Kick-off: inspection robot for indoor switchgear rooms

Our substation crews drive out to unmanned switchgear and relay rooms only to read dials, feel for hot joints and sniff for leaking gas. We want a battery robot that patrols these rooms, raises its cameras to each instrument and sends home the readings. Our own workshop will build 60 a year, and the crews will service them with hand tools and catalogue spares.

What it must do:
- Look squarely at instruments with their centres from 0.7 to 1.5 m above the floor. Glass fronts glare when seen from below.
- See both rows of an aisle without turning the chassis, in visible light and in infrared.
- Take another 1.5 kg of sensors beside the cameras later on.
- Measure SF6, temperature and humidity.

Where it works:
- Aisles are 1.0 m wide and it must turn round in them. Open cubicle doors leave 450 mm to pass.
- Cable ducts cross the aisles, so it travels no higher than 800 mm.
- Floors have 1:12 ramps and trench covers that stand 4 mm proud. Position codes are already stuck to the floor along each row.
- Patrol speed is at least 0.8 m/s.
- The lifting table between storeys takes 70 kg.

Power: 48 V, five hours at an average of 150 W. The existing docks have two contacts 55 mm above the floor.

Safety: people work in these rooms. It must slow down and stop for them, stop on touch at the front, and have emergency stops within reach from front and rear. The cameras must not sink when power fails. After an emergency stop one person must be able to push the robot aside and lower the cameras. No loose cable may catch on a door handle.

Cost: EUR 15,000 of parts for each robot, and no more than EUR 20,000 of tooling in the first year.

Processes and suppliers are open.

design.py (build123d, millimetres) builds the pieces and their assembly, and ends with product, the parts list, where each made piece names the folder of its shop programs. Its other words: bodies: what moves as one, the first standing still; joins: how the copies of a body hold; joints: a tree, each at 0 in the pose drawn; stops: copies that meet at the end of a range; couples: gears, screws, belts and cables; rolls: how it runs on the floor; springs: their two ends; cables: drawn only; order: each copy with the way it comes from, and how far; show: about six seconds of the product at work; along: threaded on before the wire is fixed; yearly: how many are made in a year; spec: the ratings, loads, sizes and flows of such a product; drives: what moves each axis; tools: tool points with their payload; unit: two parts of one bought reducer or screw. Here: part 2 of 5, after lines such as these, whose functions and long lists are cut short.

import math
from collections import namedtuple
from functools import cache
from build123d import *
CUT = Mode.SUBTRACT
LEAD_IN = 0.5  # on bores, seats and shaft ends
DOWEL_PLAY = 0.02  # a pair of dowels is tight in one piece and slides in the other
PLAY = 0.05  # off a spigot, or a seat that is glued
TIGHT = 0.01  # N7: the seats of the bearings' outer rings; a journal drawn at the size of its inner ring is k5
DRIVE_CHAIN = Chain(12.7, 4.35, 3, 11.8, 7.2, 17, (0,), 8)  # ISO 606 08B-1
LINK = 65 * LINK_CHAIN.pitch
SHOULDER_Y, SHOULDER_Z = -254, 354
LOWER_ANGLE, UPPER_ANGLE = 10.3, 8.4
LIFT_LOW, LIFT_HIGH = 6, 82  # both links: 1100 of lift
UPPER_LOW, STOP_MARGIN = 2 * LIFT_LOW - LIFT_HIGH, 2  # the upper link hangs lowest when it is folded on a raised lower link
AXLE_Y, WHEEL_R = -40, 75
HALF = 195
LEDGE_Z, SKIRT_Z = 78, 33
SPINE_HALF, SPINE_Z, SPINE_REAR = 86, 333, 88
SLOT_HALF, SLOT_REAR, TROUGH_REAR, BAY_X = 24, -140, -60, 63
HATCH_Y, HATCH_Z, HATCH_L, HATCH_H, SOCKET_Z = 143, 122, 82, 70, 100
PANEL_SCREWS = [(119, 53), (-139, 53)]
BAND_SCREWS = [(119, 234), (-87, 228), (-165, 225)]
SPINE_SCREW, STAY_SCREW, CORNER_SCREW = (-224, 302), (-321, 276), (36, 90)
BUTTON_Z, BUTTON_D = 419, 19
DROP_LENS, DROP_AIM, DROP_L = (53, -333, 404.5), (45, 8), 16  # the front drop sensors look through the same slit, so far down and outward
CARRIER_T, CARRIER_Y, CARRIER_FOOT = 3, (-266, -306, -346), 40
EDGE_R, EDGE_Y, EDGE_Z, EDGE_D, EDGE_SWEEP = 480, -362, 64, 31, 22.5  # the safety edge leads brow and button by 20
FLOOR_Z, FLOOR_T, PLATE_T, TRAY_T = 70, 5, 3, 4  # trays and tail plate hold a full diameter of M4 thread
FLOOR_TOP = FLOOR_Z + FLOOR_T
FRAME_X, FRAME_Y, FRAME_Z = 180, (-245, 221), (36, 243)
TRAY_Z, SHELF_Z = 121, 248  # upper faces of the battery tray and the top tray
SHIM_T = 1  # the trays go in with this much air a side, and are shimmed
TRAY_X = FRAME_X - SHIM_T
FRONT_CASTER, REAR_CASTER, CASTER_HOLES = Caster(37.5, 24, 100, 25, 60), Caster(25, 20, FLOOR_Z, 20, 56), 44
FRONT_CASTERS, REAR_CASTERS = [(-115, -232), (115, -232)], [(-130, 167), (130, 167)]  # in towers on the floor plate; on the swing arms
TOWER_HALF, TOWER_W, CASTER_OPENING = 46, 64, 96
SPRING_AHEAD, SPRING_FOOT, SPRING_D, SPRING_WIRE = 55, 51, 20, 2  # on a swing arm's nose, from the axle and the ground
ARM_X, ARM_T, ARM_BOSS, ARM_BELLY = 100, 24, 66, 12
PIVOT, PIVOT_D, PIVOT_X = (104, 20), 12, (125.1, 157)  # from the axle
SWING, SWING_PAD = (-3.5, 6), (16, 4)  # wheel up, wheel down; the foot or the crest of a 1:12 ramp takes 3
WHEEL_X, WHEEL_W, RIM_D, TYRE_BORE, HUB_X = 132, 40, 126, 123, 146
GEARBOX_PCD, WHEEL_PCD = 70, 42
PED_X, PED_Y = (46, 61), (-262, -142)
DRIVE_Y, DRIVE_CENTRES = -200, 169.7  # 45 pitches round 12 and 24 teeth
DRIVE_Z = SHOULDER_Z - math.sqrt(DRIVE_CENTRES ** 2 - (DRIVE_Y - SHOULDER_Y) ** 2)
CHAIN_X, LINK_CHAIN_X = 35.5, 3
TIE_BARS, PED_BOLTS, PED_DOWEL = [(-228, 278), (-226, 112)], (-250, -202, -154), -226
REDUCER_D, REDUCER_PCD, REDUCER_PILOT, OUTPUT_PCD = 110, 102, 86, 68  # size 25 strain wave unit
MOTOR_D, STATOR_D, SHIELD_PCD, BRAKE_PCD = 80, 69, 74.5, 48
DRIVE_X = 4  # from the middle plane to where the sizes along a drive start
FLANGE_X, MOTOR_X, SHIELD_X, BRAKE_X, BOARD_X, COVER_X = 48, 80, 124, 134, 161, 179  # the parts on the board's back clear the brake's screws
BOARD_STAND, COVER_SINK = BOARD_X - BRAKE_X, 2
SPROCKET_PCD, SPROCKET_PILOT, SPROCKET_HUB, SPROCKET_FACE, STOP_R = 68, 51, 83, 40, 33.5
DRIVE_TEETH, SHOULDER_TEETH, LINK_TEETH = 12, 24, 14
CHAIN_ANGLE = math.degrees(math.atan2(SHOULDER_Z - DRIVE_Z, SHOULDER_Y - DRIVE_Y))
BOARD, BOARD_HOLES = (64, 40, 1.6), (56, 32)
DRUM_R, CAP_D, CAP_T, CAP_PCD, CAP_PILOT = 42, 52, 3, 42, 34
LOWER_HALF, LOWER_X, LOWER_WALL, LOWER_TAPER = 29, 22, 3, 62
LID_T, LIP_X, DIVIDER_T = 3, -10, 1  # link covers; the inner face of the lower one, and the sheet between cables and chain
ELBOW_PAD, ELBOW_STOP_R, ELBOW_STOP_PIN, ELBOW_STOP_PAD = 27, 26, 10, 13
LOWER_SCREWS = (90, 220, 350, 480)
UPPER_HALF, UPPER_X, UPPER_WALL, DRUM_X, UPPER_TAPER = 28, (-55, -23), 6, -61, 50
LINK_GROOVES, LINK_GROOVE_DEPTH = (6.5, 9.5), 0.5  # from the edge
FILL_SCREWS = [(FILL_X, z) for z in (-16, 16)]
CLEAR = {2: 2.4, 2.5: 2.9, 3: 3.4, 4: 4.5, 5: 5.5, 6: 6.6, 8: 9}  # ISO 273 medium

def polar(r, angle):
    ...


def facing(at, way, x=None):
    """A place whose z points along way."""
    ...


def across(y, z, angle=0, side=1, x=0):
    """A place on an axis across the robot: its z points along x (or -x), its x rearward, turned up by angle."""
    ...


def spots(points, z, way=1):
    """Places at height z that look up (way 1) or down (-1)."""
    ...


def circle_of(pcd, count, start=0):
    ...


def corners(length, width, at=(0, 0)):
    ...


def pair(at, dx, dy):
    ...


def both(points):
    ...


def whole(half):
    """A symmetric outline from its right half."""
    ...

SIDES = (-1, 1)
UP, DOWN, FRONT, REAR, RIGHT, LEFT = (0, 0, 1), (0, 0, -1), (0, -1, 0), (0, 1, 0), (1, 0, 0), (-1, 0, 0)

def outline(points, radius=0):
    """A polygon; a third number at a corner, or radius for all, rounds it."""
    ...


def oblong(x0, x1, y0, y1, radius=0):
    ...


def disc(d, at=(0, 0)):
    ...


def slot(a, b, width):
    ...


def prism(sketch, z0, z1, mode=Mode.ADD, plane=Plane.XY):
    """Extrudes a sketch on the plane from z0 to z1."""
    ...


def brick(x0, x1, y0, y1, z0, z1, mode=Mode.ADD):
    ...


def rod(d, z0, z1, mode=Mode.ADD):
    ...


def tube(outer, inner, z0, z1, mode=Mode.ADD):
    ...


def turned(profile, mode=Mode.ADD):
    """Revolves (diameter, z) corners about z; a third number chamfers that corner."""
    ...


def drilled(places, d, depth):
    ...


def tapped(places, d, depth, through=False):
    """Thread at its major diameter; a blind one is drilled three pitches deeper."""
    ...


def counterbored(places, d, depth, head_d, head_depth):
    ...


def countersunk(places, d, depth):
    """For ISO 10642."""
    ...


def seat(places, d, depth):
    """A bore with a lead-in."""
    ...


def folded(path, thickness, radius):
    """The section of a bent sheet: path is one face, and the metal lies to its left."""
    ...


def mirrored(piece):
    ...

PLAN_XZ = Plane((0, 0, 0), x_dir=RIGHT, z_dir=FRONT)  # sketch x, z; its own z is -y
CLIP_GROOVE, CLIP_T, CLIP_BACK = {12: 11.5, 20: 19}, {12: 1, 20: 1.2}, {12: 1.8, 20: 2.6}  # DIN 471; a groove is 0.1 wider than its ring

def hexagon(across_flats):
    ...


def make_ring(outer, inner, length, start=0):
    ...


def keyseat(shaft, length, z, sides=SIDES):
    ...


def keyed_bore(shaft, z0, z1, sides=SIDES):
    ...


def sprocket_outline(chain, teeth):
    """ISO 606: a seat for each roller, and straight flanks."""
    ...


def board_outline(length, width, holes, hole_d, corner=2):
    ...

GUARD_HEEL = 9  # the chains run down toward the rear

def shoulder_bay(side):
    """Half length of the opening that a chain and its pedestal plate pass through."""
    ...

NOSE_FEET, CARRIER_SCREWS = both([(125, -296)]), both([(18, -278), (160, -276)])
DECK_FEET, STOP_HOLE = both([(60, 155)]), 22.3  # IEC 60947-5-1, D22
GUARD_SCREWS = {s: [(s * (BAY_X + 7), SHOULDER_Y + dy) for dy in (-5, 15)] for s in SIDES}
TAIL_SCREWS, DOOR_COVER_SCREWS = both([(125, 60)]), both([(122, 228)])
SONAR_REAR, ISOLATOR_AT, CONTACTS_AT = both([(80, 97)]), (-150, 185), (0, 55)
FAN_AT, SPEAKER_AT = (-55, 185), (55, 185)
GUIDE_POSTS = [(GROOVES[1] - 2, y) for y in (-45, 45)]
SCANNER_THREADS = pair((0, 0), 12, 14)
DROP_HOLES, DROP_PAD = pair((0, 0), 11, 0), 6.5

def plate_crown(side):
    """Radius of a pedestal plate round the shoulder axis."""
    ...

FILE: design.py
def chain_guard(side):
    """A hood over a shoulder chain and the top of its pedestal plate."""
    r, inner = shoulder_bay(side), SLOT_HALF - 1

    def dome(radius, heel, foot=SPINE_Z):
        y, z = polar(radius, 20)
        skirt = [(SHOULDER_Y - radius, SHOULDER_Z), (SHOULDER_Y - radius, foot), (SHOULDER_Y + radius + heel, foot), (SHOULDER_Y + y, SHOULDER_Z + z)]
        return (outline(skirt) + disc(2 * radius, (SHOULDER_Y, SHOULDER_Z))) & oblong(-400, 0, foot, 500)

    small = plate_crown(side) + 0.6
    with BuildPart() as part:
        prism(dome(r + 2, GUARD_HEEL), inner, PED_X[0] + 1, plane=Plane.YZ)
        prism(dome(small + 2, 2), inner, BAY_X + 1, plane=Plane.YZ)
        prism(oblong(inner + 2, BAY_X + 2, SHOULDER_Y - r - 2, SHOULDER_Y + r + GUARD_HEEL + 2), SPINE_Z, SPINE_Z + 2)
        prism(oblong(BAY_X, BAY_X + 12, SHOULDER_Y - 10, SHOULDER_Y + 20, 3), SPINE_Z, SPINE_Z + 2)
        prism(dome(r, GUARD_HEEL, SPINE_Z - 1), inner - 1, PED_X[0] - 1, CUT, Plane.YZ)
        prism(dome(small, 2, SPINE_Z - 1), inner - 1, PED_X[1] + 1, CUT, Plane.YZ)
        if side > 0:  # the large sprocket stands out over the link; this wall keeps fingers from it
            hub = slot((SHOULDER_Y, SHOULDER_Z), (SHOULDER_Y, 0), SPROCKET_HUB + 3)
            prism(dome(r + 2, GUARD_HEEL) - hub, inner - 0.2, inner + 1.3, plane=Plane.YZ)
        drilled(spots(GUARD_SCREWS[1], SPINE_Z + 2), 3.4, 2)
    return part.part


def make_chain_guard_right():
    return chain_guard(1)


def make_chain_guard_left():
    return mirrored(chain_guard(-1))


# ---------------------------------------------------------------- bumper
EDGE_CENTRE = Pos(0, EDGE_Y + EDGE_R, EDGE_Z)
RAIL_R, RAIL_Z = EDGE_R - EDGE_D / 2, 48
EDGE_SCREWS = (-18, -6, 6, 18)  # degrees along the rail


def on_rail(r, angles=EDGE_SCREWS):
    return [EDGE_CENTRE * Rot(0, 0, a) * facing((0, -r, 0), REAR, RIGHT) for a in angles]


def carrier_plan(half):
    rear, side, tip = CARRIER_Y
    straight = HALF - 2 * CARRIER_T - 2
    with BuildSketch() as sketch:
        with BuildLine():
            Polyline((-straight, side), (-half, side), (-half, rear), (half, rear), (half, side), (straight, side))
            ThreePointArc((straight, side), (0, tip), (-straight, side))
        make_face()
        with Locations(*NOSE_FEET):
            Circle(1.7, mode=CUT)
        with Locations(*FRONT_CASTERS):  # room for their forks
            Circle(40, mode=CUT)
    return sketch.sketch


def make_bumper_carrier():
    with BuildPart() as part:
        prism(folded([(HALF, CARRIER_FOOT), (HALF, LEDGE_Z), (-HALF, LEDGE_Z), (-HALF, CARRIER_FOOT)], CARRIER_T, CARRIER_T), 200, 400, plane=PLAN_XZ)
        prism(carrier_plan(HALF + 1), 0, LEDGE_Z, Mode.INTERSECT)
        countersunk(spots(CARRIER_SCREWS, LEDGE_Z), 4, CARRIER_T)  # under the nose
    return part.part


def swept_round_bumper(section, sweep, start=None, mode=Mode.ADD):
    """section: radius and height about the safety edge's centre."""
    face = section.face().moved(EDGE_CENTRE * Rot(0, 0, -90 + (-sweep if start is None else start)) * Rot(90, 0, 0))
    add(Solid.revolve(face, 2 * sweep, Axis(EDGE_CENTRE.position, UP)), mode=mode)


def make_bumper_rail():
    with BuildPart() as part:
        swept_round_bumper(oblong(RAIL_R - CARRIER_T, RAIL_R, RAIL_Z - EDGE_Z, LEDGE_Z - CARRIER_T - EDGE_Z), EDGE_SWEEP)
        drilled(on_rail(RAIL_R - CARRIER_T - 1), CLEAR[4], 5)
        drilled(on_rail(RAIL_R - CARRIER_T - 1, [0]), 6, 5)  # for the cable
    return part.part


def make_safety_edge():
    def section(r):
        return outline([(RAIL_R, -r + 2), (RAIL_R + 4, -r + 2), (RAIL_R + 4, r - 2), (RAIL_R, r - 2)]) + (disc(2 * r, (EDGE_R, 0)) & oblong(RAIL_R + 1, 900, -20, 20))

    with BuildPart() as part:
        swept_round_bumper(section(EDGE_D / 2), EDGE_SWEEP)
        for start in (-EDGE_SWEEP - 0.01, EDGE_SWEEP - 1.99):  # end caps
            swept_round_bumper(section(EDGE_D / 2 + 0.8), 1, start)
        drilled(on_rail(RAIL_R - 0.1), 4, 9)
    return part.part


# ================================================================ frame
CASTER_SCREWS = corners(CASTER_HOLES, CASTER_HOLES)
FRONT_SWIVELS, REAR_SWIVELS = spots(FRONT_CASTERS, FRONT_CASTER.height), spots(REAR_CASTERS, REAR_CASTER.height)
PIVOT_Y, PIVOT_Z = AXLE_Y + PIVOT[0], WHEEL_R + PIVOT[1]
PIVOT_SCREWS = both([(sum(PIVOT_X) / 2, PIVOT_Y + dy) for dy in (-15, 15)])
ARM_MID, PAD_DROP = ARM_X + ARM_T / 2, PIVOT_Z - FLOOR_TOP - SWING_PAD[1]
SWING_PADS = both([(ARM_MID, PIVOT_Y - (PAD_DROP * polar(1, a)[0] - ARM_BELLY) / polar(1, a)[1] + math.copysign(SWING_PAD[0] / 2, a)) for a in SWING])  # the arm's belly lands on their far edges
SHELF_FOOT = [(ARM_MID, REAR_CASTERS[1][1] + dy) for dy in (-8, 8)]
SPRINGS, SPRING_TOP = both([(ARM_MID, AXLE_Y - SPRING_AHEAD)]), TRAY_Z - TRAY_T
PEDESTAL_SCREWS = both([(sum(PED_X) / 2, y) for y in PED_BOLTS])
PEDESTAL_DOWELS = both([(sum(PED_X) / 2, PED_DOWEL)])
READER_AT = (0, AXLE_Y)
READER_SCREWS = pair(READER_AT, 0, 30)
SONAR_FRONT, SONAR_Z = both([(40, -286)]), 32
SONAR_SCREWS = [(x + dx, y + 14) for x, y in SONAR_FRONT for dx in (-8, 8)]
REAR_DROPS = both([(58, 196)])
DROP_SCREWS = [(x + dx, y) for x, y in REAR_DROPS for dx, _ in DROP_HOLES]
FLOOR_THREADS = ((READER_SCREWS + CARRIER_SCREWS, 4), (SONAR_SCREWS + DROP_SCREWS, 3))
FLOOR_WAYS = [*both([(18, -152)]), (0, 192)]  # for cables
TRAY_SCREWS, SHELF_SCREWS = [(y, 136) for y in (60, 200)], [(y, 230) for y in (-60, 90)]
SOCKET_AT, STANDOFF_D = (HATCH_Y, SOCKET_Z), 7.1
WHEEL_BAY = (AXLE_Y - WHEEL_R - 4, AXLE_Y + WHEEL_R + 4)  # a wheel comes out sideways, behind the side panel


def make_floor_plate():
    with BuildPart() as part:
        prism(outline(whole([(168, -288, 5), (FRAME_X, -272, 5), (FRAME_X, FRAME_Y[1])])), FLOOR_Z, FLOOR_TOP)
        front, rear = WHEEL_BAY
        well = [(28, -80), (97, -80), (97, front), (HALF, front), (HALF, rear), (128, rear), (128, 2), (99, 2), (99, 133), (162, 133), (162, 202), (96, 202), (96, 144), (28, 144)]
        for s in SIDES:
            prism(outline([(s * x, y) for x, y in well], 3), FLOOR_Z, FLOOR_TOP, CUT)
        for points, d in ((PIVOT_SCREWS, CLEAR[6]), (PEDESTAL_SCREWS, CLEAR[8]), (PEDESTAL_DOWELS, 6), ([READER_AT], 30), (FLOOR_WAYS, 20), (FRONT_CASTERS, CASTER_OPENING)):
            drilled(spots(points, FLOOR_TOP), d, FLOOR_T)
        for points, d in FLOOR_THREADS:
            tapped(spots(points, FLOOR_TOP), d, FLOOR_T, True)
        tapped(unit_holes(FLOOR_TOP) + unit_holes(FLOOR_Z), 4, FLOOR_T, True)
    return part.part


def make_caster_tower():
    """Bridges the floor's opening for a front castor, whose plate lies under z = 0."""
    foot = FLOOR_TOP - FRONT_CASTER.height
    with BuildPart() as part:
        prism(folded([(-TOWER_HALF, foot), (-TOWER_HALF, 0), (TOWER_HALF, 0), (TOWER_HALF, foot)], FLOOR_T, FLOOR_T), -TOWER_W / 2, TOWER_W / 2, plane=PLAN_XZ)
        tapped(spots(CASTER_SCREWS, FLOOR_T), 5, FLOOR_T, True)
    return part.part


def make_side_plate():
    """x is the robot's y, y its height."""
    with BuildPart() as part:
        prism(outline([(FRAME_Y[0], FRAME_Z[0], 5), (FRAME_Y[1], FRAME_Z[0]), (FRAME_Y[1], FRAME_Z[1]), (FRAME_Y[0], FRAME_Z[1], 5)]), 0, PLATE_T)
        prism(oblong(*WHEEL_BAY, -60, 2 * WHEEL_R + 3, 50), 0, PLATE_T, CUT)
        prism(disc(87, (DRIVE_Y, DRIVE_Z)) + oblong(FRAME_Y[0] - 1, DRIVE_Y + 15, DRIVE_Z - 28, SHELF_Z), 0, PLATE_T, CUT)  # an arm drive's cover and board come out here
        for window in ((-220, -137, 82, 135), (-125, 35, 172, 212), (60, 200, 166, 208), (HATCH_Y - 15, HATCH_Y + 15, 134, 158)):  # the last for a fingertip at the hatch's notch
            prism(oblong(*window, 8), 0, PLATE_T, CUT)
        drilled(spots(TRAY_SCREWS + SHELF_SCREWS, PLATE_T), CLEAR[4], PLATE_T)
        drilled(spots(PANEL_SCREWS, PLATE_T), STANDOFF_D, PLATE_T)
        drilled(spots([SOCKET_AT], PLATE_T), 16.4, PLATE_T)
        tapped(spots(BAND_SCREWS, PLATE_T), 3, PLATE_T, True)
    return part.part


FAN_SCREWS, SPEAKER_SCREWS = pair(FAN_AT, 25, 25), pair(SPEAKER_AT, 25, 25)
CONTACT_SCREWS, ISOLATOR_SCREWS = pair(CONTACTS_AT, 37, 0), pair(ISOLATOR_AT, 0, 19)


DOOR_SCREWS = both([(137, 138), (137, 236)])


def make_tail_plate():
    """x is the robot's x, y its height; the battery slides out through it."""
    sill = TRAY_Z - 1
    with BuildPart() as part:
        prism(oblong(-FRAME_X - PLATE_T, FRAME_X + PLATE_T, *FRAME_Z), 0, TRAY_T)
        prism(outline(whole([(147, sill, 2), (147, sill + 7, 2), (128, sill + 7, 2), (128, SHELF_Z)])), 0, TRAY_T, CUT)
        for points, d in (([ISOLATOR_AT], 25), (SONAR_REAR, 12.4), ([CONTACTS_AT], 16), (ISOLATOR_SCREWS, CLEAR[4])):
            drilled(spots(points, TRAY_T), d, TRAY_T)
        prism(oblong(-55, 55, 84, 110, 8), 0, TRAY_T, CUT)
        tapped(spots(TAIL_SCREWS + DOOR_SCREWS + CONTACT_SCREWS, TRAY_T), 4, TRAY_T, True)
    return part.part


def make_battery_door():
    """x is the robot's x, y its height."""
    with BuildPart() as part:
        prism(oblong(-144, 144, TRAY_Z + 9, FRAME_Z[1], 4) - disc(28, ISOLATOR_AT), 0, TRAY_T)
        for points, d in (([FAN_AT], 56), ([SPEAKER_AT], 30), (DOOR_SCREWS, CLEAR[4])):
            drilled(spots(points, TRAY_T), d, TRAY_T)
        tapped(spots(DOOR_COVER_SCREWS + FAN_SCREWS + SPEAKER_SCREWS, TRAY_T), 4, TRAY_T, True)
    return part.part


EAR, EAR_T = 6, 3  # a boxed unit's screw stands so far from its case
UNITS = {  # length, width, height, place
    "Wheel drive": (140, 34, 85, Pos(0, -32, TRAY_Z)),
    "Converter": (76, 34, 60, Pos(-36, -80, TRAY_Z)),
    "Contactor": (44, 34, 55, Pos(-108, -50, TRAY_Z) * Rot(0, 0, 90)),
    "Second contactor": (44, 34, 55, Pos(54, -80, TRAY_Z)),
    "Safety relay": (100, 22, 75, Pos(0, -117, TRAY_Z)),
    "Shunt regulator": (44, 34, 55, Pos(108, -50, TRAY_Z) * Rot(0, 0, 90)),
    "Fuse holder": (40, 18, 24, Pos(0, 157, SHELF_Z)),
    "Fuse block": (40, 18, 24, Pos(102, 157, SHELF_Z)),
    "Computer": (150, 110, 46, Pos(0, 70, SHELF_Z)),
    "Network switch": (100, 64, 28, Pos(-95, -45, SHELF_Z)),
    "Air sensor": (60, 40, 26, facing((0, -215, FLOOR_Z), DOWN, REAR)),  # in the room's own air, far from the fan's outlet, and low, where SF6 gathers
    "Sensor hub": (80, 30, 22, Pos(0, -105, FLOOR_TOP))}
UNIT_SCREWS = [place * Pos(s * (length / 2 + EAR), 0, EAR_T) for length, _, _, place in UNITS.values() for s in SIDES]
BATTERY, BATTERY_Y = (250, 206, 119), 97
BATTERY_STUDS, BATTERY_SCREWS = both([(135, 62)]), both([(100, 206)])  # its front ears slide under two studs; two screws hold its rear lip
BRACE_SCREWS = [facing((x, PED_Y[1], 136), REAR) for x, _ in PEDESTAL_DOWELS]
CHASSIS_BOARD, CHASSIS_HOLES, CHASSIS_AT = (110, 80), (102, 72), (92, -52)
SHELF_Y = (-125, 168)


def flange_screws(points, x):
    return [across(y, z, side=s, x=s * x) for s in SIDES for y, z in points]


def unit_holes(z):
    return [hole for hole in (p * Pos(0, 0, -EAR_T) for p in UNIT_SCREWS) if abs(hole.position.Z - z) < 1]


WHEEL_WAY, WHEEL_LANE = (78, -112), (26, -2)  # a wheel motor's cable goes down through the tray, and is tied under it
TRAY_WAYS = spots(both([WHEEL_WAY]), TRAY_Z)
SADDLES = [facing((x, y, TRAY_Z - TRAY_T), DOWN, REAR) for x, y in both([WHEEL_LANE])]


def make_battery_tray():
    under, top = TRAY_Z - TRAY_T, 146
    with BuildPart() as part:
        prism(folded([(-TRAY_X, top), (-TRAY_X, under), (TRAY_X, under), (TRAY_X, top)], TRAY_T, TRAY_T), -212, -45, plane=PLAN_XZ)
        prism(folded([(PED_Y[1], top), (PED_Y[1], under), (-120, under)], TRAY_T, TRAY_T), -60, 60, plane=Plane.YZ)
        prism(outline(whole([(60, -131), (126, -131, 20), (126, 50)])), under, TRAY_Z)
        for s in SIDES:
            prism(oblong(*sorted((s * 15, s * 100)), 10, 185, 8), under, TRAY_Z, CUT)
        drilled(TRAY_WAYS, 14, TRAY_T)
        tapped(unit_holes(TRAY_Z) + spots(BATTERY_STUDS + BATTERY_SCREWS + SPRINGS, TRAY_Z), 4, TRAY_T, True)
        tapped(flange_screws(TRAY_SCREWS, TRAY_X), 4, TRAY_T, True)
        drilled([p * Pos(0, 0, TRAY_T) for p in BRACE_SCREWS], CLEAR[4], TRAY_T)
    return part.part


def make_top_tray():
    with BuildPart() as part:
        prism(folded([(TRAY_X, 220), (TRAY_X, SHELF_Z), (-TRAY_X, SHELF_Z), (-TRAY_X, 220)], TRAY_T, TRAY_T), -SHELF_Y[1], -SHELF_Y[0], plane=PLAN_XZ)
        prism(oblong(-28, 28, -112, -14, 8), SHELF_Z - TRAY_T, SHELF_Z, CUT)  # for cables and air
        tapped(unit_holes(SHELF_Z) + spots(DECK_FEET, SHELF_Z), 4, TRAY_T, True)
        tapped(spots(corners(*CHASSIS_HOLES, CHASSIS_AT), SHELF_Z), 2.5, TRAY_T, True)
        tapped(flange_screws(SHELF_SCREWS, TRAY_X), 4, TRAY_T, True)
    return part.part


SHIMS = [facing((s * TRAY_X, y, z), (s, 0, 0), UP) for points in (TRAY_SCREWS, SHELF_SCREWS) for s in SIDES for y, z in points]


@cache
def make_shim():
    """Drops over a tray's screw before that is tightened; x is up."""
    with BuildPart() as part:
        prism(oblong(-8, 14, -9, 9, 1) - slot((-12, 0), (0, 0), CLEAR[4]), 0, SHIM_T)
    return part.part


def make_sonar_bracket():
    with BuildPart() as part:
        prism(folded([(22, FLOOR_Z), (-2, FLOOR_Z), (-2, SONAR_Z - 11)], 2, 2), -14, 14, plane=Plane.YZ)
        drilled(spots([(-8, 14), (8, 14)], FLOOR_Z), CLEAR[3], 2)
        drilled([facing((0, 0, SONAR_Z), REAR)], 12.4, 2)
    return part.part


# ---------------------------------------------------------------- bought electrics
def make_unit(name, fins=0):
    length, width, height, _ = UNITS[name]
    with BuildPart() as part:
        prism(oblong(-length / 2, length / 2, -width / 2, width / 2, 2), 0, height)
        prism(oblong(-length / 2 - 2 * EAR, length / 2 + 2 * EAR, -8, 8, 3), 0, EAR_T)
        drilled(spots(pair((0, 0), length / 2 + EAR, 0), EAR_T), CLEAR[4], EAR_T)
        for k in range(fins):
            x = (k + 0.5) * (length - 8) / fins - length / 2 + 4
            brick(x - 2.5, x + 2.5, -width, width, height - 10, height, CUT)
        if not fins:  # two rows of terminals
            drilled(spots([(x, s * (width / 2 - 5)) for s in SIDES for x in range(8 - length // 2, length // 2 - 4, 8)], height), 5, 1)
    return part.part


def make_air_sensor():
    with BuildPart() as part:
        length, width, height, _ = UNITS["Air sensor"]
        prism(oblong(-length / 2, length / 2, -width / 2, width / 2, 2), 0, height)
        prism(oblong(-length / 2 - 2 * EAR, length / 2 + 2 * EAR, -8, 8, 3), 0, EAR_T)
        drilled(spots(pair((0, 0), length / 2 + EAR, 0), EAR_T), CLEAR[4], EAR_T)
        turned([(0, height), (30, height), (30, height + 3, 1), (0, height + 3)])  # the intake's filter
        drilled(spots(circle_of(18, 8), height + 3), 4, 2)
    return part.part


def make_battery():
    length, width, height = BATTERY
    with BuildPart() as part:
        prism(oblong(-length / 2, length / 2, BATTERY_Y - width / 2, BATTERY_Y + width / 2, 6), 0, height)
        prism(oblong(-144, 144, 52, 80, 4), 0, EAR_T)
        prism(oblong(-110, 110, 190, 212, 4), 0, EAR_T)
        for x, y in BATTERY_STUDS:
            prism(slot((x, y - 20), (x, y), 6.4), 0, EAR_T, CUT)
        drilled(spots(BATTERY_SCREWS, EAR_T), CLEAR[4], EAR_T)
        for s in SIDES:  # finger grips
            brick(s * 113, s * 126, BATTERY_Y - 45, BATTERY_Y + 45, height - 35, height - 12, CUT)
        brick(-45, 45, BATTERY_Y + width / 2 - 14, BATTERY_Y + width / 2, 55, 80, CUT)  # to pull it out by
    return part.part


@cache
def make_battery_stud():
    with BuildPart() as part:
        turned([(0, -4), (4, -4, 0.4), (4, 0), (6, 0), (6, EAR_T + 0.1), (10, EAR_T + 0.1, 0.3), (10, EAR_T + 3, 0.3), (0, EAR_T + 3)])
        prism(hexagon(2.5), EAR_T + 1, EAR_T + 3, CUT)
    return part.part


def make_scanner():
    """Hangs upside down behind the brow and sweeps the 135 degrees ahead."""
    with BuildPart() as part:
        prism(oblong(-19, 19, -19, 19, 4), -21, 0)
        turned([(0, -21), (35, -21), (35, -33, 2), (0, -33)])
        drilled(spots(SCANNER_THREADS, 0), 2.5, 7)
    return part.part


def make_code_reader():
    with BuildPart() as part:
        prism(oblong(-22, 22, -22, 22, 4), 0, 34)
        prism(slot((0, -30), (0, 30), 14), 0, EAR_T)
        turned([(0, 0), (28, 0), (16, 20), (0, 20)], CUT)
        drilled(spots([(0, -30), (0, 30)], EAR_T), CLEAR[4], EAR_T)
    return part.part


@cache
def make_sonar():
    with BuildPart() as part:
        turned([(0, -16), (12, -16, 0.5), (12, 0), (16, 0), (16, 27, 1), (12, 27), (12, 26), (0, 26)])
    return part.part


@cache
def make_drop_sensor():
    with BuildPart() as part:
        prism(oblong(-16, 16, -6, 6, 1.5), -DROP_L, 0)
        drilled(spots(DROP_HOLES, 0), CLEAR[3], DROP_L)
        drilled(spots(pair((0, 0), 3.5, 0), -DROP_L, -1), 5, 1)
    return part.part


def make_fan():
    with BuildPart() as part:
        prism(oblong(-30, 30, -30, 30, 4), 0, 15)
        tube(57, 26, 3, 15, CUT)
        prism(disc(57) - disc(26) - oblong(-40, 40, -1.5, 1.5) - oblong(-1.5, 1.5, -40, 40), 0, 3, CUT)
        for k in range(7):
            with Locations(Rot(0, 0, 360 * k / 7) * Pos(0, 0, 9) * Rot(35, 0, 0)):
                brick(10, 26.5, -6, 6, -0.5, 0.5)
        drilled(spots(corners(50, 50), 15), CLEAR[4], 15)
    return part.part


def make_speaker():
    with BuildPart() as part:
        prism(oblong(-30, 30, -30, 30, 4), 0, 15)
        turned([(0, 9), (14, 7), (50, 15), (0, 15)], CUT)
        drilled(spots(corners(50, 50), 15), CLEAR[4], 15)
    return part.part


def make_isolator():
    with BuildPart() as part:
        prism(oblong(-18, 18, -25, 25, 3), -34, 0)
        rod(24, 0, 28)
        brick(-3, 3, -11, 11, 28, 36)
        drilled(spots([(0, -19), (0, 19)], 0), 4, 8)
    return part.part


def make_charging_contacts():
    with BuildPart() as part:
        prism(oblong(-44, 44, -11, 11, 3), 0, 22)
        for s in SIDES:
            prism(slot((s * 11, 0), (s * 23, 0), 12), 22, 29)
        counterbored(spots([(-37, 0), (37, 0)], 22), 4, 22, 8.2, 7)
    return part.part


@cache
def make_panel_part(thread, length, collar, face, high):
    """A button or socket for a round hole: its thread below z = 0."""
    with BuildPart() as part:
        turned([(0, -length), (thread, -length, 0.5), (thread, 0), (collar, 0), (collar, 1), (face, 1), (face, high, 1), (0, high)])
    return part.part


KEY_SWITCH_L = 22


def make_key_switch():
    with BuildPart() as part:
        add(make_panel_part(BUTTON_D, KEY_SWITCH_L, 22, 16, 2.5))
        brick(-0.8, 0.8, -4, 4, -10, 2.5, CUT)
    return part.part


@cache
def make_stop_button():
    with BuildPart() as part:
        turned([(0, -26), (22, -26, 0.5), (22, 0), (28, 0), (28, 4), (18, 4), (18, 11), (30, 11), (30, 19, 3), (0, 19)])
    return part.part


SERVO_PLUGS = {"bus": (27, 0), "next": (-27, 0), "motor": (12, 15), "brake": (-1, 15), "encoder": (-14, 15), "joint": (-7, -16), "hall": (-18.5, -16)}
CHASSIS_PLUGS = {"supply": (-47, -24), "relay": (-47, -12), "hub": (-47, 0), "drives": (-47, 12), "switch": (-47, 24), "button": (-20, -34), "left lamp": (0, -34), "right lamp": (20, -34),
                 "computer": (-27, 34), "key": (-10, 34), "fan": (0, 34), "battery": (18, 34), "release": (30, 34), "arm": (40, 34)}
LAMP_PADS, FILL_PADS = (30, 0), (0, 0)
LAMP_BOARD, FILL_BOARD = (112, 24), (39, 12)
LAMP_HOLES, FILL_HOLES = [(y, 0) for _, y in GUIDE_POSTS], [(z, 0) for _, z in FILL_SCREWS]


@cache
def make_servo_board():
    return board_outline(*BOARD[:2], corners(*BOARD_HOLES), 2.7)


def make_chassis_board():
    return board_outline(*CHASSIS_BOARD, corners(*CHASSIS_HOLES), 2.7)


def make_lamp_board():
    return board_outline(*LAMP_BOARD, LAMP_HOLES, 2.4)


def make_fill_board():
    return board_outline(*FILL_BOARD, FILL_HOLES, 2.2)


# ================================================================ running gear: z runs outward along the axle
GEARBOX_SCREWS, WHEEL_SCREWS = circle_of(GEARBOX_PCD, 4, 45), circle_of(WHEEL_PCD, 4, 45)
GROOVE_20 = CLIP_T[20] + 0.1
ARM_FACE, AXLE_KEY, AXLE_GROOVE = ARM_X + ARM_T, (25, 75), (ARM_X - GROOVE_20, ARM_X)

SHELF_HOLES = spots([(x - REAR_CASTERS[1][0], y - REAR_CASTERS[1][1]) for x, y in SHELF_FOOT], 0, -1)
ARM_FOOT = [facing((y - AXLE_Y, FLOOR_TOP - WHEEL_R, ARM_T / 2), FRONT) for _, y in SHELF_FOOT]
ARM_NOSE, NOSE_T = facing((-SPRING_AHEAD, SPRING_FOOT - WHEEL_R, ARM_T / 2), REAR), SPRING_FOOT - WHEEL_R + ARM_BOSS / 2
PIVOT_FOOT = [facing((y - PIVOT_Y, FLOOR_TOP - PIVOT_Z, x - PIVOT_X[0]), FRONT) for x, y in PIVOT_SCREWS if x > 0]


def make_swing_arm():
    """A rocker with the drive wheel ahead of its pivot and a castor behind, so that both keep their share of the weight on a ramp or a sill.
    The spring on its nose takes load off the castors: the drive wheels bear 350 of 620 N."""
    b, (px, py), tail, foot = ARM_BOSS / 2, PIVOT, REAR_CASTERS[1][1] - AXLE_Y, FLOOR_TOP - WHEEL_R
    nose = -SPRING_AHEAD - SPRING_D / 2 - 3
    with BuildPart() as part:
        prism(outline([(nose, NOSE_T - b, 2), (nose, -b, 5), (b, -b, 8), (b, py - ARM_BELLY, 7), (tail - 23, py - ARM_BELLY, 7), (tail - 15, foot), (tail + 15, foot), (tail + 15, py, 5), (px, b, 40),
                       (-b, b, 8), (-b, NOSE_T - b, 7)]), 0, ARM_T)
        for z, way in ((0, -1), (ARM_T, 1)):  # either face may be the outer one
            seat(spots([(0, 0)], z, way), 42 - TIGHT, ARM_T / 2)  # 6004
            seat(spots([PIVOT], z, way), PIVOT_D, ARM_T / 2)
        drilled(spots(GEARBOX_SCREWS, ARM_T), CLEAR[5], ARM_T)
        tapped(ARM_FOOT, 5, 9)
        tapped([ARM_NOSE], 4, NOSE_T, True)
    return part.part


def make_wheel_spring():
    return make_ring(SPRING_D, SPRING_D - 2 * SPRING_WIRE, SPRING_TOP - SPRING_FOOT)


@cache
def make_spring_guide():
    with BuildPart() as part:
        turned([(0, -4), (4, -4, 0.4), (4, 0), (15, 0), (15, 8, 2), (0, 8)])
        prism(hexagon(4), 4, 8, CUT)
    return part.part


def make_caster_shelf():
    """About a rear castor's swivel; the swing arm lies on its -x side."""
    with BuildPart() as part:
        prism(oblong(-29, 29, -29, 29, 5), 0, FLOOR_T)
        tapped(spots(CASTER_SCREWS, FLOOR_T), 5, FLOOR_T, True)
        countersunk(SHELF_HOLES, 5, FLOOR_T)
    return part.part


def make_pivot_block():
    """About the pivot; y is up."""
    length, foot = PIVOT_X[1] - PIVOT_X[0], FLOOR_TOP - PIVOT_Z
    with BuildPart() as part:
        prism(outline([(-22, foot), (22, foot), (22, 13, 10), (-22, 13, 10)]), 0, length)
        seat(spots([(0, 0)], length), PIVOT_D + 2, length)
        tapped(PIVOT_FOOT, 6, 13)
    return part.part


def make_pivot_pin():
    groove, running = PIVOT_X[1] + 1.1, PIVOT_D - PLAY
    with BuildPart() as part:
        turned([(0, ARM_X - 2), (16, ARM_X - 2, LEAD_IN), (16, ARM_X), (PIVOT_D + 0.04, ARM_X), (PIVOT_D + 0.04, ARM_FACE - 1), (running, ARM_FACE), (running, groove),
                (CLIP_GROOVE[PIVOT_D], groove), (CLIP_GROOVE[PIVOT_D], groove + 1.1), (running, groove + 1.1), (running, groove + 3.5, LEAD_IN), (0, groove + 3.5)])
    return part.part


@cache
def make_bush():
    with BuildPart() as part:
        turned([(PIVOT_D, 1), (20, 1), (20, 0), (PIVOT_D + 2, 0), (PIVOT_D + 2, -11, 0.3), (PIVOT_D, -11)])
    return part.part


def make_bearing_retainer():
    with BuildPart() as part:
        prism(oblong(-33, 33, -33, 33, 8) - disc(36), 0, 2)
        drilled(spots(GEARBOX_SCREWS, 2), CLEAR[5], 2)
    return part.part


def make_axle():
    with BuildPart() as part:
        turned([(0, 56), (14, 56, LEAD_IN), (14, 96), (20, 96, LEAD_IN), (20, AXLE_GROOVE[0]), *[(CLIP_GROOVE[20], z) for z in AXLE_GROOVE], (20, ARM_X), (20, ARM_FACE), (26, ARM_FACE),
                (26, HUB_X - 8), (54, HUB_X - 8, LEAD_IN), (54, HUB_X), (30 - PLAY, HUB_X), (30 - PLAY, HUB_X + 4, LEAD_IN), (0, HUB_X + 4)])
        keyseat(14, *AXLE_KEY, [1])
        tapped(spots(WHEEL_SCREWS, HUB_X), 5, 8, True)
    return part.part


def make_rim():
    outer, well = WHEEL_X + WHEEL_W, RIM_D - 12
    with BuildPart() as part:
        turned([(30, HUB_X, LEAD_IN), (well, HUB_X, 2), (well, WHEEL_X), (RIM_D, WHEEL_X, 1), (RIM_D, outer, 1), (well, outer), (well, HUB_X + 8, 2), (30, HUB_X + 8)])
        drilled(spots(WHEEL_SCREWS, HUB_X + 8), CLEAR[5], 8)
        drilled(spots(circle_of(84, 8), HUB_X + 8), 18, 8)
    return part.part


def make_tyre():
    with BuildPart() as part:
        tube(2 * WHEEL_R, TYRE_BORE, WHEEL_X, WHEEL_X + WHEEL_W)
        fillet(part.edges().filter_by(GeomType.CIRCLE).group_by(SortBy.RADIUS)[-1], 5)
    return part.part


def make_gearmotor_case():
    with BuildPart() as part:
        prism(oblong(-34, 34, -33, 33, 6), 32, ARM_X)
        prism(disc(58, (0, 66)), 34, 72, plane=Plane.YZ)
        prism(oblong(-30, 30, 36, 96, 7), 72, 172, plane=Plane.YZ)
        rod(24.2, 32, ARM_X, CUT)
        rod(35, ARM_X - 5, ARM_X, CUT)
        rod(30.2, 59.9, 72.1, CUT)
        drilled(spots(GEARBOX_SCREWS, ARM_X), 5, 12)
    return part.part


def make_gearmotor_output():
    with BuildPart() as part:
        rod(24, 33, ARM_X - 5)
        rod(30, 60, 72)
        keyed_bore(14, 33, ARM_X - 5, [1])
    return part.part


@cache
def make_caster_plate(caster):
    half = caster.plate / 2
    with BuildPart() as part:
        prism(oblong(-half, half, -half, half, 5), -3, 0)
        turned([(0, -3), (36, -3), (36, -9), (10, -9), (10, -13.2), (16, -13.2), (16, -15), (0, -15)])
        drilled(spots(CASTER_SCREWS, 0), CLEAR[5], 3)
    return part.part


def caster_axle(caster):
    return facing((0, caster.trail, caster.r - caster.height), RIGHT)


@cache
def make_caster_fork(caster):
    drop, inner = caster.r - caster.height, caster.width / 2 + 1
    with BuildPart() as part:
        prism(oblong(-inner - 3, inner + 3, -16, 16, 3) - disc(10.1), -13.1, -9.1)
        for s in SIDES:
            prism(outline([(-13, -13), (13, -13), (caster.trail + 9, drop - 7, 6), (caster.trail - 7, drop - 7, 6)]), *sorted((s * inner, s * (inner + 2.5))), plane=Plane.YZ)
        with Locations(caster_axle(caster)):
            rod(8, -inner - 3, inner + 3)
    return part.part


@cache
def make_caster_wheel(caster):
    d, half = 2 * caster.r, caster.width / 2
    flank = [(8.1, half + 0.8), (18, half + 0.8), (20, half - 3), (d - 14, half - 3), (d - 12, half), (d, half, 2)]
    with BuildPart() as part:
        turned([*[(size, -z, *rest) for size, z, *rest in flank], *flank[::-1]])
    return part.part


# ================================================================ pedestal and arm drives: z runs outward along a drive
REDUCER_SCREWS, OUTPUT_SCREWS, WAVE_SCREWS = circle_of(REDUCER_PCD, 8, 22.5), circle_of(OUTPUT_PCD, 8), circle_of(17.5, 4)
SHIELD_SCREWS, BRAKE_SCREWS = circle_of(SHIELD_PCD, 4), circle_of(BRAKE_PCD, 3, 90)
STOP_ANGLE, STOP_PAD, STOP_SHANK, LEAD_HOLE = 108, 14, 12, polar(31, 70)
STOP_AT, STOP_FOOT, STOP_FOOT_PLAY = polar(STOP_R, STOP_ANGLE), 6, 0.08
ANVIL_HOLE = 30
DRIVE_KEY, LINK_KEY, ELBOW_KEY = (16, 32.5), (22, LINK_CHAIN_X), (18, -34)  # length, and place along the shaft
SPROCKET_X, RING_X, ENCODER_TUBE = (23, PED_X[0] - DRIVE_X), PED_X[1] - DRIVE_X, (8, 5.5, 109.5)
ENCODER_X, ENCODER_GAP = 155, 0.5  # the read head's face, and the air over its rings
SHOULDER_READER, SHOULDER_LEAD_R, SHOULDER_LEAD_D = -75, 38, 9  # where the shoulder's encoder head sits on the right plate, and its lead's hole

STOP_FRAME = across(SHOULDER_Y, SHOULDER_Z, CHAIN_ANGLE + 180)  # its x points at the drive, between the runs of the elbow's chain
STOP_BLOCK_SCREWS, STOP_BLOCK_DOWELS, STOP_BLOCK_SINK = [(39, 0), (61, 0)], pair((50, 0), 0, 10), 6.4
SECTOR_X, SECTOR_R, STOP_NOSE = (UPPER_X[1] - 3.5, UPPER_X[1]), 31, (21, 15)  # the block's nose: its radius and half angle
DRIVE_HUB, DRIVE_HUB_X = 34, (-8.5, 10)


def on_stop_block(points):
    """On the outer face of the left pedestal plate."""
    return [STOP_FRAME * p for p in spots(points, -PED_X[1], -1)]


def pedestal_edge_holes(side):
    """For the floor's bolts and dowel, and for the tray's screw."""
    z = side * sum(PED_X) / 2
    return [facing((y, FLOOR_TOP, z), FRONT) for y in PED_BOLTS], [facing((PED_DOWEL, FLOOR_TOP, z), FRONT)], [facing((PED_Y[1], BRACE_SCREWS[0].position.Z, z), RIGHT)]


def pedestal_plate(side):
    """x is the robot's y, y its height, z outward."""
    r, (front, rear), (inner, outer) = plate_crown(side), PED_Y, PED_X
    shoulder, drive = (SHOULDER_Y, SHOULDER_Z), (DRIVE_Y, DRIVE_Z)
    with BuildPart() as part:
        prism(outline([(front, FLOOR_TOP), (rear, FLOOR_TOP), (rear, 225, 30), (SHOULDER_Y + r, 322, 10), (SHOULDER_Y + r, SHOULDER_Z), (SHOULDER_Y - r, SHOULDER_Z),
                       (SHOULDER_Y - r, 310, 30), (front, 250, 30)]) + (disc(2 * r, shoulder) & oblong(-400, 0, SHOULDER_Z, 500)), inner, outer)
        seat(spots([shoulder], inner, -1), 40 - TIGHT, 12)  # 6203
        drilled(spots([shoulder], outer), ANVIL_HOLE, outer - inner)  # a sleeve backs the inner ring through it while the shaft is pressed in
        seat(spots([drive], outer), REDUCER_PILOT, outer - inner)
        tapped(spots([(DRIVE_Y + x, DRIVE_Z + y) for x, y in REDUCER_SCREWS], outer), 4, outer - inner, True)
        drilled(spots(TIE_BARS, outer), CLEAR[6], outer - inner)
        tapped(spots([SPINE_SCREW], outer), 3, 8)
        bolts, dowel, brace = pedestal_edge_holes(1)
        tapped(bolts, 8, 18)
        drilled(dowel, 6, 14)
        tapped(brace, 4, 9)
        if side > 0:  # the shoulder's hard stops
            with BuildSketch(Plane.XY.offset(inner)):
                with BuildLine(mode=Mode.PRIVATE) as arc:
                    CenterArc(shoulder, STOP_R, STOP_ANGLE + LIFT_LOW - STOP_MARGIN, LIFT_HIGH - LIFT_LOW + 2 * STOP_MARGIN)
                SlotArc(arc.edge(), STOP_PAD + 0.6)
            extrude(amount=10, mode=CUT)
            drilled([Pos(*shoulder) * Pos(*polar(SHOULDER_LEAD_R, SHOULDER_READER), outer)], SHOULDER_LEAD_D, outer - inner)
        else:
            screws_, dowels = ([(p.position.Y, p.position.Z) for p in on_stop_block(points)] for points in (STOP_BLOCK_SCREWS, STOP_BLOCK_DOWELS))
            counterbored(spots(screws_, outer), 6, outer - inner, 11, STOP_BLOCK_SINK)
            drilled(spots(dowels, outer), 6, outer - inner)
    return part.part


def make_pedestal_right():
    return pedestal_plate(1)


def make_pedestal_left():
    with BuildPart() as part:
        add(pedestal_plate(-1))
        mirror(about=Plane.XY, mode=Mode.REPLACE)
    return part.part


def make_tie_bar():
    with BuildPart() as part:
        turned([(0, -PED_X[0]), (16, -PED_X[0], LEAD_IN), (16, PED_X[0], LEAD_IN), (0, PED_X[0])])
        tapped([*spots([(0, 0)], PED_X[0]), *spots([(0, 0)], -PED_X[0], -1)], 6, 12)
    return part.part


def make_reducer_ring():
    with BuildPart() as part:
        turned([(80.4, RING_X - 3), (REDUCER_PILOT, RING_X - 3, LEAD_IN), (REDUCER_PILOT, RING_X), (REDUCER_D, RING_X), (REDUCER_D, MOTOR_X), (40, MOTOR_X), (40, MOTOR_X - 3), (80.4, MOTOR_X - 3)])
        drilled(spots(REDUCER_SCREWS, MOTOR_X), CLEAR[4], MOTOR_X - RING_X)
    return part.part


def make_reducer_output():
    with BuildPart() as part:
        turned([(50, FLANGE_X, LEAD_IN), (80, FLANGE_X, LEAD_IN), (80, 76), (61.4, 76), (61.4, 58), (50, 58)])
        drilled(spots(OUTPUT_SCREWS, FLANGE_X, -1), 4, 8)
    return part.part


def make_wave_generator():
    with BuildPart() as part:
        turned([(10, 60), (61, 60), (61, 74), (30, 74), (30, 78), (25, 78, LEAD_IN), (25, 68), (10, 68)])
        drilled(spots(WAVE_SCREWS, 68), CLEAR[3], 8)
    return part.part


def make_motor_housing():
    bore = STATOR_D + PLAY
    with BuildPart() as part:
        turned([(32, MOTOR_X - 1.5), (40 - PLAY, MOTOR_X - 1.5, 0.3), (40 - PLAY, MOTOR_X), (REDUCER_D, MOTOR_X, LEAD_IN), (REDUCER_D, MOTOR_X + 6, LEAD_IN), (MOTOR_D, MOTOR_X + 6),
                (MOTOR_D, SHIELD_X, 0.3), (bore, SHIELD_X, LEAD_IN), (bore, 92), (64, 92), (64, 90), (37 - TIGHT, 90, LEAD_IN), (37 - TIGHT, 83), (32, 83)])  # 6805 seat
        drilled(spots(REDUCER_SCREWS, MOTOR_X + 6), CLEAR[4], 6)
        tapped(spots(SHIELD_SCREWS, SHIELD_X), 3, 8)
    return part.part


def make_end_shield():
    with BuildPart() as part:
        turned([(37, SHIELD_X - 1.5, LEAD_IN), (STATOR_D, SHIELD_X - 1.5, 0.3), (STATOR_D, SHIELD_X), (MOTOR_D, SHIELD_X), (MOTOR_D, BRAKE_X, LEAD_IN),
                (30, BRAKE_X), (30, SHIELD_X + 7.7), (37, SHIELD_X + 7.7)])  # 6805 seat; the ring slides on its wave washer
        drilled(spots(SHIELD_SCREWS, BRAKE_X), CLEAR[3], 12)
        drilled(spots([LEAD_HOLE], BRAKE_X), 5, 12)
        tapped(spots(BRAKE_SCREWS, BRAKE_X), 3, 8.5)
        tapped(spots(corners(*BOARD_HOLES), BRAKE_X), 2.5, 5)
    return part.part


def make_rotor_shaft():
    with BuildPart() as part:
        turned([(10, 68), (25, 68, LEAD_IN), (25, 90), (28.5, 90), (28.5, 94), (30 - PLAY, 94, LEAD_IN), (30 - PLAY, 117), (33, 117), (33, 120), (28.5, 120), (28.5, SHIELD_X),
                (25, SHIELD_X), (25, 132, LEAD_IN), (20 - PLAY, 132), (20 - PLAY, 152, LEAD_IN), (12 - TIGHT, 152, 0.3), (12 - TIGHT, 148.5), (10, 148.5)])
        brick(9, 11, -10, 10, 134, 152, CUT)  # a flat for the brake's hub
        tapped(spots(WAVE_SCREWS, 68, -1), 3, 7)
    return part.part


def make_output_shaft():
    flange = SPROCKET_X[1]
    with BuildPart() as part:
        turned([(0, SPROCKET_X[0] + 0.3), (20, SPROCKET_X[0] + 0.3, LEAD_IN), (20, flange - 0.5), (28, flange - 0.5), (28, flange), (80, flange, LEAD_IN), (80, FLANGE_X), (50 - PLAY, FLANGE_X), (50 - PLAY, 53, LEAD_IN), (0, 53)])
        drilled(spots([(0, 0)], 53), 8 + PLAY, 8)
        tapped(spots([(0, 0)], SPROCKET_X[0] + 0.3, -1), 6, 11.5)
        counterbored(spots(OUTPUT_SCREWS, flange, -1), 4, 6, 7.5, 3)
        keyseat(20, *DRIVE_KEY)
    return part.part


def make_encoder_tube():
    return make_ring(*ENCODER_TUBE)


def make_brake_body():
    with BuildPart() as part:
        turned([(31, BRAKE_X), (56, BRAKE_X), (56, BRAKE_X + 14), (31, BRAKE_X + 14), (31, 145.2), (42.4, 145.2), (42.4, 141.8), (31, 141.8)])
        drilled(spots(BRAKE_SCREWS, BRAKE_X + 14), CLEAR[3], 14)
    return part.part


def make_brake_disc():
    with BuildPart() as part:
        turned([(0, 136), (30, 136), (30, 142), (42, 142), (42, 145), (30, 145), (30, 147), (0, 147)])
        prism(disc(20) & oblong(-11, 9.02, -11, 11), 136, 147, CUT)
    return part.part


def make_encoder_head():
    """Reads both rings; it stands on the brake on three posts."""
    with BuildPart() as part:
        rod(56, ENCODER_X, ENCODER_X + 1.5)
        with Locations(*BRAKE_SCREWS):
            rod(6, BRAKE_X + 14, ENCODER_X)
        drilled(spots(BRAKE_SCREWS, ENCODER_X + 1.5), CLEAR[3], 9)
    return part.part


def make_joint_encoder_head(r0, r1, z0, z1):
    """Lies on +x of its ring."""
    with BuildPart() as part:
        prism(oblong(r0 - 3, r1, -6, 6, 1) - disc(2 * r0), z0, z1)
    return part.part


def make_drive_cover():
    top = BOARD_X + BOARD[2]
    with BuildPart() as part:
        turned([(81, SHIELD_X + 2), (85, SHIELD_X + 2), (85, COVER_X, 1.5), (0, COVER_X), (0, COVER_X - 2), (81, COVER_X - 2)])
        with Locations(*corners(*BOARD_HOLES)):
            rod(6, top, COVER_X - 1)
            rod(8.5, COVER_X - 6, COVER_X - 1)
        counterbored(spots(corners(*BOARD_HOLES), COVER_X), 2.5, COVER_X - top, 5, COVER_SINK)
        prism(oblong(-13, 5, SHIELD_X - 5, top + 14, 4), 36, 44, CUT, Plane.YZ)  # it slides off past the cables
        prism(Sketch([slot((-16, y), (16, y), 3).face() for y in (-14, -7, 0, 7, 14)]), COVER_X - 2, COVER_X, CUT)
    return part.part


SHOULDER_SCREWS, SHOULDER_TOOTH = circle_of(SPROCKET_PCD, 5), (CHAIN_X - DRIVE_CHAIN.tooth / 2, CHAIN_X + DRIVE_CHAIN.tooth / 2)
SPROCKET_BEARING, SPROCKET_SINK, SPACER = 24, 6.4, 8  # the link's right bearing lies under the teeth, so the chain can't tilt it


def shoulder_sprocket_blank():
    (back, face), pilot, foot, seat_end = SHOULDER_TOOTH, SPROCKET_PILOT - PLAY, LOWER_X - 4, SPROCKET_BEARING + 14
    with BuildPart() as part:
        turned([(41, SPROCKET_FACE), (41, seat_end), (47 - TIGHT, seat_end), (47 - TIGHT, foot, LEAD_IN), (pilot, foot, 0.3), (pilot, LOWER_X), (SPROCKET_HUB, LOWER_X, LEAD_IN),
                (SPROCKET_HUB, back), (104, back), (104, face), (SPROCKET_HUB, face), (SPROCKET_HUB, SPROCKET_FACE)])  # 6204 seat
    return part.part


def make_shoulder_sprocket():
    with BuildPart() as part:
        add(shoulder_sprocket_blank())
        prism(disc(110) - sprocket_outline(DRIVE_CHAIN, SHOULDER_TEETH), *SHOULDER_TOOTH, CUT)
        counterbored(spots(SHOULDER_SCREWS, SPROCKET_FACE), 6, SPROCKET_FACE - LOWER_X, 11, SPROCKET_SINK)
        drilled(spots([STOP_AT], SPROCKET_FACE), STOP_SHANK, SPROCKET_FACE - LOWER_X)
    return part.part


def make_stop_stud():
    """Its foot clocks the sprocket on the link, with play enough to leave the centring to the pilot; its pin carries the pad in the pedestal's slot."""
    foot, collar, tip, foot_d = LOWER_X - STOP_FOOT, PED_X[0] - 0.5, PED_X[0] + 8.5, STOP_SHANK - STOP_FOOT_PLAY
    with BuildPart() as part:
        turned([(0, foot), (foot_d, foot, LEAD_IN), (foot_d, LOWER_X), (STOP_SHANK + 0.03, LOWER_X + 1), (STOP_SHANK + 0.03, SPROCKET_FACE),
                (15, SPROCKET_FACE), (15, collar, LEAD_IN), (10, collar), (10, tip, LEAD_IN), (0, tip)])
    return part.part


STOP_TOOTH = (-CHAIN_X - DRIVE_CHAIN.tooth / 2, DRIVE_CHAIN.tooth / 2 - CHAIN_X)
STOP_SPROCKET_X = (-CHAIN_X - DRIVE_HUB_X[1], SECTOR_X[1])


def stop_sprocket_blank():
    (outer, inner), (face, back), rim = STOP_SPROCKET_X, STOP_TOOTH, 2 * SECTOR_R + 1
    with BuildPart() as part:
        turned([(20, outer, LEAD_IN), (25, outer), (DRIVE_HUB, outer + 1), (DRIVE_HUB, face), (rim, face), (rim, back), (DRIVE_HUB, back), (DRIVE_HUB, SECTOR_X[0]),
                (rim, SECTOR_X[0]), (rim, inner), (20, inner, LEAD_IN)])
    return part.part


def stop_sector():
    """The shoulder shaft turns with the upper link; these flanks meet the block's nose STOP_MARGIN beyond UPPER_LOW and LIFT_HIGH."""
    toward, nose = CHAIN_ANGLE + 180, STOP_NOSE[1]
    first, last = toward + nose + LIFT_HIGH + STOP_MARGIN - UPPER_ANGLE, toward + 360 - nose + UPPER_LOW - STOP_MARGIN - UPPER_ANGLE
    fan = outline([(0, 0), *[polar(2 * SECTOR_R, first + (last - first) * k / 3) for k in range(4)]])
    with BuildSketch() as sketch:
        add((fan & disc(2 * SECTOR_R)) + disc(DRIVE_HUB))
        fillet([v for v in sketch.vertices() for a in (first, last) if math.dist((v.X, v.Y), polar(DRIVE_HUB / 2, a)) < 0.01], 3.5)
    return sketch.sketch


def make_stop_sprocket():
    with BuildPart() as part:
        add(stop_sprocket_blank())
        prism(disc(70) - sprocket_outline(DRIVE_CHAIN, DRIVE_TEETH), *STOP_TOOTH, CUT)
        prism(disc(70) - stop_sector(), *SECTOR_X, CUT)
        keyed_bore(20, *STOP_SPROCKET_X)  # DIN 6885 keyways
    return part.part


STOP_BLOCK_X, STOP_BLOCK_STEP = (-PED_X[0], SECTOR_X[0] - 0.5, SECTOR_X[1]), 29


def make_stop_block():
    """Its nose reaches past the sprocket's teeth into the sector's way."""
    (foot, step, top), (r, angle) = STOP_BLOCK_X, STOP_NOSE
    half = [(*polar(r, angle), 1), (*polar(35, angle), 6), (41, 16, 3), (70, 16, 3)]
    with BuildPart() as part:
        prism(outline([*half, *[(x, -y, radius) for x, y, radius in half[::-1]]]), foot, top)
        brick(0, STOP_BLOCK_STEP, -20, 20, foot, step, CUT)
        tapped(spots(STOP_BLOCK_SCREWS, foot, -1), 6, 14)
        drilled(spots(STOP_BLOCK_DOWELS, top), 6 + DOWEL_PLAY, top - foot)
    return part.part


def make_shoulder_shaft():
    end = PED_X[0] + 12
    with BuildPart() as part:
        turned([(0, -end), (17, -end, LEAD_IN), (17, -PED_X[0]), (20, -PED_X[0], 0.3), (20, PED_X[0], 0.3), (17, PED_X[0]), (17, end, LEAD_IN), (0, end)])
        keyseat(20, DRIVE_KEY[0], -DRIVE_KEY[1] - DRIVE_X)
        keyseat(20, *LINK_KEY)
    return part.part


def make_elbow_shaft():
    grooves = [p for z0, z1 in ELBOW_GROOVES for p in ((20, z0), (CLIP_GROOVE[20], z0), (CLIP_GROOVE[20], z1), (20, z1))]
    left, right = ELBOW_ENDS
    with BuildPart() as part:
        turned([(10, left, LEAD_IN), (20, left, LEAD_IN), *grooves, (20, right, LEAD_IN), (10, right, LEAD_IN)])
        keyseat(20, *ELBOW_KEY)
        keyseat(20, *LINK_KEY)
    return part.part


def make_short_spacer():
    return make_ring(24, 20.1, LOWER_RIM - UPPER_X[1])


def make_long_spacer():
    return make_ring(24, 20.1, SPACER)


# ================================================================ arm: z runs along the joint axes, x along the link
def link_outline(half, taper, inset=0):
    """A drum at the origin that tapers into a bar with a round end at x = LINK."""
    reach = math.hypot(taper, half)
    lean = math.degrees(math.atan2(half, taper) + math.acos(DRUM_R / reach))
    x, y = polar(DRUM_R, lean)
    with BuildSketch() as sketch:
        with BuildLine():
            Polyline((LINK, half), (taper, half), (x, y))
            ThreePointArc((x, y), (-DRUM_R, 0), (x, -y))
            Polyline((x, -y), (taper, -half), (LINK, -half))
            ThreePointArc((LINK, -half), (LINK + half, 0), (LINK, half))
        make_face()
        fillet([v for v in sketch.vertices() if abs(v.X - taper) < 0.01], 12)
        if inset:
            offset(amount=-inset)
    return sketch.sketch


def lower_outline(inset=0):
    return link_outline(LOWER_HALF, LOWER_TAPER, inset)


def upper_outline():
    return link_outline(UPPER_HALF, UPPER_TAPER).moved(Location((LINK, 0, 0), (0, 0, 180)))


def rounded_off(sketch, radius):
    """The sketch with its sharp corners rounded for a cutter."""
    face = sketch.face()
    sharp = [v for v in face.vertices() for ways in [[e.tangent_at(Vector(v)) for e in face.edges() if e.distance_to(v) < 1e-5]] if len(ways) == 2 and abs(ways[0].dot(ways[1])) < 0.99]
    return face.fillet_2d(radius, sharp)


def link_grooves(half, x0, x1, z):
    lines = [slot((x0, s * (half - g)), (x1, s * (half - g)), 1.2).face() for s in SIDES for g in LINK_GROOVES]
    prism(Sketch(lines), z, z + LINK_GROOVE_DEPTH, CUT)


ENDS = [(0, 0), (LINK, 0)]
LOWER_RIM = LID_T - LOWER_X
LOWER_LID_SCREWS = [facing((x, s * LOWER_HALF, (LOWER_RIM + LIP_X) / 2), (0, s, 0)) for s in SIDES for x in LOWER_SCREWS]
CABLE_CAP_SCREWS, PAD_START = [(LINK + dx, s * dy) for dx, dy in ((0, 24), (-62, 23)) for s in SIDES], LINK - 72
CABLE_OUT, TAIL_NOTCH, TAIL_NOTCH_W, LIP_TOP = LINK - 48, 225, 13, LIP_X - DIVIDER_T
CHANNEL_X = (LOWER_RIM + LIP_TOP) / 2  # the cables lie in the cover, and leave it by a notch in the drum's tail
LOWER_TAIL = facing((*polar(DRUM_R, TAIL_NOTCH), CHANNEL_X), (*polar(1, TAIL_NOTCH), 0), UP)
BEARING_FACE, COVER_BOSS = 16, 43  # the floor of the lower link's ends; the bosses round its cover's bearings
ELBOW_STOP, ELBOW_STOP_DEPTH, ELBOW_STOP_SEAT = (LINK - ELBOW_STOP_R, 0), 6, 10
TURNBUCKLE_AT, WINDOW_L, WINDOW_W, WINDOW_Y = 330, 70, 28, 10  # the link chain is set through a window in the flank, in its return run
WINDOW_SCREWS = pair((TURNBUCKLE_AT, WINDOW_Y), WINDOW_L / 2 + 5, 0)


def chain_window(longer=0, wider=0):
    return oblong(TURNBUCKLE_AT - WINDOW_L / 2 - longer, TURNBUCKLE_AT + WINDOW_L / 2 + longer, WINDOW_Y - WINDOW_W / 2 - wider, WINDOW_Y + WINDOW_W / 2 + wider, 7)


def tail_notch(width):
    return slot(polar(22 + width / 2, TAIL_NOTCH), polar(DRUM_R + 10, TAIL_NOTCH), width)


def make_window_lid():
    with BuildPart() as part:
        prism(chain_window(10, 3), 0, 2)
        drilled(spots(WINDOW_SCREWS, 2), CLEAR[2.5], 2)
    return part.part


@cache
def make_lower_link():
    inner = LOWER_HALF - LOWER_WALL
    with BuildPart() as part:
        prism(lower_outline(), LOWER_RIM, ELBOW_PAD)
        brick(-50, PAD_START, -50, 50, LOWER_X, ELBOW_PAD, CUT)
        prism(lower_outline(LOWER_WALL), LOWER_RIM, LIP_X, CUT)  # inside
        prism(slot(*ENDS, 2 * inner) - disc(14, SHOULDER_SCREWS[0]), LIP_X, BEARING_FACE, CUT)
        prism(oblong(LOWER_TAPER, LINK - 26, -inner, inner, 9), BEARING_FACE, LOWER_X - 4, CUT)
        seat(spots(ENDS[:1], LOWER_X), SPROCKET_PILOT, LOWER_X - BEARING_FACE)
        seat(spots(ENDS[1:], BEARING_FACE, -1), 37 - TIGHT, 9)  # 6904
        drilled(spots(ENDS[1:], ELBOW_PAD), 31, 3)
        drilled(spots([(CABLE_OUT, 0)], ELBOW_PAD), 16, 10)
        prism(tail_notch(TAIL_NOTCH_W), LOWER_RIM, LIP_TOP, CUT)
        tapped(spots(SHOULDER_SCREWS, LOWER_X), 6, 11)
        drilled(spots([STOP_AT], LOWER_X), STOP_SHANK, STOP_FOOT + 0.5)
        tapped(spots(CABLE_CAP_SCREWS, ELBOW_PAD), 2, 5)
        prism(chain_window(), LOWER_X - 4, LOWER_X, CUT)
        tapped(spots(WINDOW_SCREWS, LOWER_X), 2.5, 4, True)
        countersunk(LOWER_LID_SCREWS, 3, LOWER_WALL)
    return part.part


def cable_channel():
    room = (lower_outline(10) + disc(70)) & oblong(-50, CABLE_OUT + 12, -50, 50)
    return rounded_off(room, 6) + tail_notch(20) - disc(COVER_BOSS)
